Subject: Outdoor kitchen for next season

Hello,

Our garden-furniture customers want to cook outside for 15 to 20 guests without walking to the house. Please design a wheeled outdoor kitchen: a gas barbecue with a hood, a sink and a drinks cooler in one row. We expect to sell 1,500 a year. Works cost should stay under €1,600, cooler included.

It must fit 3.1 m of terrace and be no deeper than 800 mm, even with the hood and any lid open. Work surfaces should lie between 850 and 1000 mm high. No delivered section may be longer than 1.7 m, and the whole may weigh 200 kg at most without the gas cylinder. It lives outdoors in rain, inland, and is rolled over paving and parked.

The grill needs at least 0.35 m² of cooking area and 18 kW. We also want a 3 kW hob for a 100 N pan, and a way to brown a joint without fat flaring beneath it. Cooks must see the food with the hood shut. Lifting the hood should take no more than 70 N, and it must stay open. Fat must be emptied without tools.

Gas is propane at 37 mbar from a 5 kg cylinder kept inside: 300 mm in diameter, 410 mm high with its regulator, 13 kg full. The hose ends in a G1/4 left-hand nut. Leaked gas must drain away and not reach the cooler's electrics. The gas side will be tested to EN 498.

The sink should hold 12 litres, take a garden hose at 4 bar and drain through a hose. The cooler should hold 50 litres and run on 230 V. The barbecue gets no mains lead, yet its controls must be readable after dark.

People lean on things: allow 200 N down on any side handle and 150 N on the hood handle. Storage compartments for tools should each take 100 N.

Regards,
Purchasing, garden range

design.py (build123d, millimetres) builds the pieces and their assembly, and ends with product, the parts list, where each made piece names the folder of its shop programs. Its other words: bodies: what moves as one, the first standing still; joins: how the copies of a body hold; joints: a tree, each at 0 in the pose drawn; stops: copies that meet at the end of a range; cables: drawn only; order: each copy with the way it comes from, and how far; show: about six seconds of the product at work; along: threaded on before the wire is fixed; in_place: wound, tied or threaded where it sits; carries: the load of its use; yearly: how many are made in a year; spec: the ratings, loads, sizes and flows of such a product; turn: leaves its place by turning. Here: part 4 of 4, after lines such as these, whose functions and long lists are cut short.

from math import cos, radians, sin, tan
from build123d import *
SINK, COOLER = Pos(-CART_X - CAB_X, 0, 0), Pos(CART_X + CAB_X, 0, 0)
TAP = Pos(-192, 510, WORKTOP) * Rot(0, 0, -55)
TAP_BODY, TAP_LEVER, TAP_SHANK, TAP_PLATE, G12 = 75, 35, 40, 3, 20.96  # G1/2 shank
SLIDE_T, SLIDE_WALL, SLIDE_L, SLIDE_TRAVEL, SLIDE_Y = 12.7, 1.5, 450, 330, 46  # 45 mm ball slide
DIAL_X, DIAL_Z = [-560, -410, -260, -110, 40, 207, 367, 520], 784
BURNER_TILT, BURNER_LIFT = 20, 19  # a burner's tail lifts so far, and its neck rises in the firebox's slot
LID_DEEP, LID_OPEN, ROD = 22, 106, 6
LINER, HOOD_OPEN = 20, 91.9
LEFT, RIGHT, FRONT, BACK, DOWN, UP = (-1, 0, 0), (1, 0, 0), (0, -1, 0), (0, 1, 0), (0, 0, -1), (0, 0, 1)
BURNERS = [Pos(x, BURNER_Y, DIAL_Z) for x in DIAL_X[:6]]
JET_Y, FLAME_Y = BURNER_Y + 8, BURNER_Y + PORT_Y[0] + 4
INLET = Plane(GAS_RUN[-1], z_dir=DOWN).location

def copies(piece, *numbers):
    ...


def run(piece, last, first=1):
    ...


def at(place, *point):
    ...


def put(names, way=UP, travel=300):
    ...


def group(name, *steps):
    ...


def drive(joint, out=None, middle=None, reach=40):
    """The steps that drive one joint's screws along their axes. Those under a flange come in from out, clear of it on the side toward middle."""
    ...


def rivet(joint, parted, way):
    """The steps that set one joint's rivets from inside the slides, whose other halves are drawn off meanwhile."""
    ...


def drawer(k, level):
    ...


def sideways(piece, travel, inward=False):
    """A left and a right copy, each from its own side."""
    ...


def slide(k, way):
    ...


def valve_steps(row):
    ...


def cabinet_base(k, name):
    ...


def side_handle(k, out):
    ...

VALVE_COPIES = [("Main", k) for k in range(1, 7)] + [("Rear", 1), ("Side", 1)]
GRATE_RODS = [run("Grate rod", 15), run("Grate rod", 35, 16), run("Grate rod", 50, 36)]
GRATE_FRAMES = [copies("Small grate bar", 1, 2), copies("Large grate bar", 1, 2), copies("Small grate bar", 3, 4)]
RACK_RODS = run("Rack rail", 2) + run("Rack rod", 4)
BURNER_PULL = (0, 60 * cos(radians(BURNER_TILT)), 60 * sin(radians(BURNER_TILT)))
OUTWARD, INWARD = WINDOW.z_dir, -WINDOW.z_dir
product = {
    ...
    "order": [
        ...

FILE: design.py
        *[step for k, level in ((1, "lower"), (2, "upper")) for step in (
            group(f"{level} drawer", put(f"Drawer front-{k}"), put(f"Drawer liner-{k}", BACK, 30), put(f"Drawer box-{k}", BACK, 30), *drive(f"{level} front"),
                  slide(2 * k - 1, LEFT), slide(2 * k, RIGHT), *rivet(f"{level} box", copies("Slide track", 2 * k - 1, 2 * k), BACK)),
            put(f"@{level} drawer", FRONT, 550), *rivet(f"{level} tracks", drawer(k, level), FRONT))],
        put(copies("Door pin", 1, 3), UP, 20),
        *[step for k, hand in ((1, "Left"), (2, "Right")) for step in (group(f"{hand} door", put(f"{hand} door-1"), put(f"Door liner-{k}", BACK, 30)), put(f"@{hand} door", UP, 550))],
        put(copies("Door pin", 2, 4), UP, 20), put("Cart top-1", UP, 50), *drive("cart top"), put(run("Hose grommet", 2), UP, 10), put(run("Hinge bracket", 2), UP, 20), *drive("hinges"),
        put(["Head left side-1", "Head right side-1"], UP, 50), *drive("head sides", BACK, 0), put(run("Cable clip", 2), RIGHT, 10),

        put(run("Tray keeper", 2), FRONT, 520), *drive("keepers"),
        group("gas train", put("Manifold-1"), put("Manifold bracket-3", LEFT, 1250), put("Tube plug-1", LEFT, 20), put("Gas inlet-1", DOWN, 20),
              *valve_steps(VALVE_COPIES[4:]), put("Manifold bracket-2", LEFT, 650), *valve_steps(VALVE_COPIES[:4]), put("Manifold bracket-1", LEFT, 50),
              put("Heat shield-1", BACK, 560), *drive("manifold"), put("Hose grommet-3", FRONT, 10)),
        {"put": ["@gas train"], "path": [(0, 0, 50), (0, -15, 0), (0, 0, 300)]}, *drive("heat shield"), {"put": ["Hose union-1"], "path": [(0, 0, -30), (0, 150, 0)]},
        group("well", put("Burner well-1"), put(run("Grate bracket", 2), UP, 80), put("Side burner-1", DOWN, 30), *drive("side burner"), put("Side igniter-1", UP, 40), *drive("side igniter"),
              put("Burner ring-1", UP, 80), put("Burner cap-1", UP, 60),
              group("pan grate", put(run("Pan support", 2)), put(run("Pan rod", 7), UP, 20)), put("@pan grate", UP, 80), put("Side lid-1", UP, 30), *sideways("Lid rod", 400)),
        {"put": ["@well"], "path": [(0, 10, 0), (0, 0, 160)]}, *drive("well"), put("Fascia-1", UP, 90), *drive("fascia"),
        group("firebox", put("Firebox front-1"), put("Tamer comb-1", BACK, 20), put("Firebox side-1", LEFT, 30),
              group("firebox back", put("Firebox back-1"), put("Tamer comb-2", FRONT, 20)), put("@firebox back", RIGHT, 30), put("Firebox side-2", RIGHT, 30), put("Grommet-1", UP, 10)),
        {"put": ["@firebox"], "path": [(0, 65, 0), (0, 0, 250)]},
        *[step for k, hand, inward in ((1, "Left", RIGHT), (2, "Right", LEFT)) for step in (
            group(f"{hand} windshield", put(f"{hand} windshield-1"), put(f"Pivot nut-{k}", inward, 20)), put(f"@{hand} windshield", UP, 100))],
        *drive("firebox"),
        *[{"put": [f"Tube burner-{k}"], "turn": {"at": at(place, 0, 0, 0), "axis": RIGHT, "angle": BURNER_TILT}, "path": [BURNER_PULL, (0, 0, 250)]} for k, place in enumerate(BURNERS, 1)],
        *drive("tails"), put(copies("Cross channel", 1, 2, 3, 4) + ["Long cross channel-1"], UP, 160), *drive("crossings"),
        group("rear pipe", put("Rear burner pipe-1"), put("Compression nut-1", FRONT, 20), put("Compression nut-2", UP, 20)), put("@rear pipe", BACK, 540),
        group("rear windshield", put("Rear windshield-1"), put(["Infrared burner-1", "Infrared plaque-1"], BACK, 30), *drive("infrared"), put("Rear igniter-1", FRONT, 40), *drive("rear igniter")),
        put("@rear windshield", UP, 320), *drive("windshield"),
        # Every gas joint is tightened and soap-tested now, before the panels go on; they come off again without touching the gas train
        group("cart back", put("Cart back-1"), put(copies("Port cap", 4, 5), BACK, 20), put("Fuse holder-1", BACK, 40), put("Battery box-1", FRONT, 20), *drive("battery"), put(run("Cell", 4), FRONT, 30)),
        put("@cart back", BACK, 50), *drive("cart back"),
        put("Rear panel-1", BACK, 30), *drive("rear panel"),
        group("controls", put("Control panel-1"), put(run("Dial lamp", 8), BACK, 80),
              put(["Light switch-1", "Switch button-1"], FRONT, 50), put("Switch nut-1", BACK, 50), put("Bottle opener-1", FRONT, 20), *drive("opener")),
        put("@controls", FRONT, 100), *drive("control panel"),
        put(run("Bezel", 8), FRONT, 60), put(run("Light ring", 8), FRONT, 60), *drive("bezels"), put(run("Dial spring", 8), FRONT, 30), put(run("Dial", 8), FRONT, 50),
        put("Burner cover-1", BACK, 80), put("Igniter cover-1", FRONT, 30), *drive("covers"),
        {"put": run("Flame tamer", 6), "path": [(0, 0, 82), (0, -520, 0)]},
        *[step for k, (tops, bars) in enumerate(zip(GRATE_RODS, GRATE_FRAMES), 1) for step in (
            group(f"grate {k}", put(bars), put(tops, UP, 20)), {"put": [f"@grate {k}"], "path": [(0, 0, 25), (0, -600, 0)]})],
        group("rack", put(run("Rack bar", 3)), put(RACK_RODS, UP, 20)), put("@rack", UP, 120),
        group("hood", put("Hood skin-1"), put(run("Backing plate", 2), BACK, 10), put("Hood liner-1", LEFT, 1100), *sideways("Hood end", 20),
              put("Pane gasket-1", INWARD, 60), put("Pane-1", INWARD, 60), put(run("Pane pad", 2), INWARD, 60), put(run("Pane retainer", 2), INWARD, 60), *drive("retainers"),
              put("Thermometer washer-1", OUTWARD, 10), put("Thermometer-1", OUTWARD, 80), put("Thermometer washer-2", INWARD, 70), put("Thermometer nut-1", INWARD, 70),
              put("Left mount-1", FRONT, 30), put("Hood handle-1", RIGHT, 40), put("Right mount-1", RIGHT, 150), put(run("Mount screw", 2), BACK, 40), *drive("collars"), put(run("Hood pad", 2), DOWN, 10)),
        put("Pivot spacer-1", LEFT, 20), put("Pivot spacer-2", RIGHT, 20), put("@hood", UP, 320), *sideways("Pivot bush", 40), *sideways("Pivot bolt", 50),
        group("tray", put("Drip tray-1"), put("Tray wall-1", FRONT, 20), put("Tray wall-2", BACK, 20), put("Tray front-1", FRONT, 20)), put("@tray", FRONT, 560),
        group("sink", *cabinet_base(1, "sink"), put("Door magnet-3", FRONT, 30), put("Door pin-5", UP, 20),
              group("sink door", put("Sink door-1"), put("Sink door liner-1", BACK, 30),
                    group("pull", put("Pull bar-1"), put("Tube plug-2", DOWN, 20), put("Tube plug-3", UP, 20), put(run("Pull post", 2), BACK, 20)),
                    put("@pull", FRONT, 20), put(run("Post screw", 2), BACK, 50)),
              put("@sink door", UP, 750), put("Door pin-6", UP, 20),
              group("sink top", put("Sink top-1"), *side_handle(1, LEFT), put("Bowl-1", UP, 200),
                    put("Drain seal-1", UP, 200), put("Strainer-1", UP, 220), put("Drain seal-2", DOWN, 40), put("Drain funnel-1", DOWN, 40), put("Stopper-1", UP, 200),
                    put(["Tap body-1", "Tap spout-1", "Tap lever-1"], UP, 60), put("Tap washer-1", DOWN, 80), put("Tap nut-1", DOWN, 80), put("Hose connector-1", DOWN, 80)),
              put("@sink top", UP, 300), *drive("sink top", BACK, SINK.position.X)),
        put("@sink", LEFT, 100),
        group("cooler cabinet", *cabinet_base(2, "cooler"),
              group("cooler top", put("Cooler top-1"), put(run("Top rib", 4), DOWN, 100), *side_handle(2, RIGHT)),
              put("@cooler top", UP, 50), *drive("cooler top", BACK, COOLER.position.X), put("Front bar-1", FRONT, 60), *drive("front bar")),
        put("@cooler cabinet", RIGHT, 100), *drive("modules", BACK), *sideways("Tie bolt", 20), *sideways("Tie nut", 15, True), put(run("Joining plate", 2), BACK, 20), *drive("joining plates"),
        group("cooler", put(["Cooler-1", "Cooler door-1", "Cooler glass-1", "Cooler display-1"]), put(run("Cooler bracket", 2), BACK, 20), *drive("bracket feet")),
        put("@cooler", FRONT, 650), put("Cooler back-1", BACK, 40), *drive("cooler back"), *drive("brackets"),
        {"put": ["Drain hose-1"], "in_place": "threaded"}, {"put": ["Hose clip-1"], "along": "Drain hose-1"},
        put("Sink back-1", BACK, 60), *drive("sink back"), put("Sink hatch-1", BACK, 40), *drive("sink hatch"), put(run("Port cap", 3), BACK, 40),
        put("Mains plug-1", BACK, 100)],
    "carries": [{"on": ["Cooler top-1"], "newtons": 300}, {"on": GRATE_RODS[1], "newtons": 100}, {"on": run("Pan rod", 7), "newtons": 100},
                {"on": ["Drawer box-2"], "newtons": 100}, {"on": ["Bowl-1"], "newtons": 150}, {"on": RACK_RODS, "newtons": 20}],
    "spec": {
        "size": [2744, 637, 1205], "grams": 200000, "volts": 230, "watts": 85, "mates": [["Gas inlet-1", "G1/4 LH"], ["Tap body-1", "G1/2"]],
        "loads": [{"on": "Side handle-2", "newtons": 200, "way": DOWN}, {"on": "Hood handle-1", "newtons": 150, "way": UP}],
        "hot": {**dict.fromkeys([*run("Tube burner", 6), "Burner ring-1", "Burner cap-1", "Infrared burner-1"], 450), "Side burner-1": 200, "Burner well-1": 120},
        "flows": [
            {"of": "propane", "bar": 0.037, "in": at(INLET, 0, 0, 18), "out": (DIAL_X[5], JET_Y - 1, DIAL_Z), "open": {"dial 6": 90}, "shut": {"dial 6": 0}, "bore": 0.9},
            {"of": "water", "bar": 4, "in": at(SINK * TAP, 0, 0, -TAP_SHANK / 2), "out": at(SINK * TAP, 0, 0, TAP_BODY - 5), "open": {"tap lever": 90}, "shut": {"tap lever": 0}, "bore": 7}]},
    "show": [
        {"move": {"hood": HOOD_OPEN, "side lid": LID_OPEN}, "seconds": 1.5},
        {"move": {"button": 2, **{f"dial {n}": 90 for n in range(1, 9)}, "tap lever": 90}, "light": True, "seconds": 1},
        {"move": {"left door": 95, "right door": 100, "sink door": 90, "cooler door": 80, "upper drawer": 200, "lower drawer": SLIDE_TRAVEL}, "seconds": 1.5},
        {"move": {"holder": SLIDE_TRAVEL, "drip tray": 120}, "seconds": 1},
        {"move": {"hood": 0}, "seconds": 1}],
}
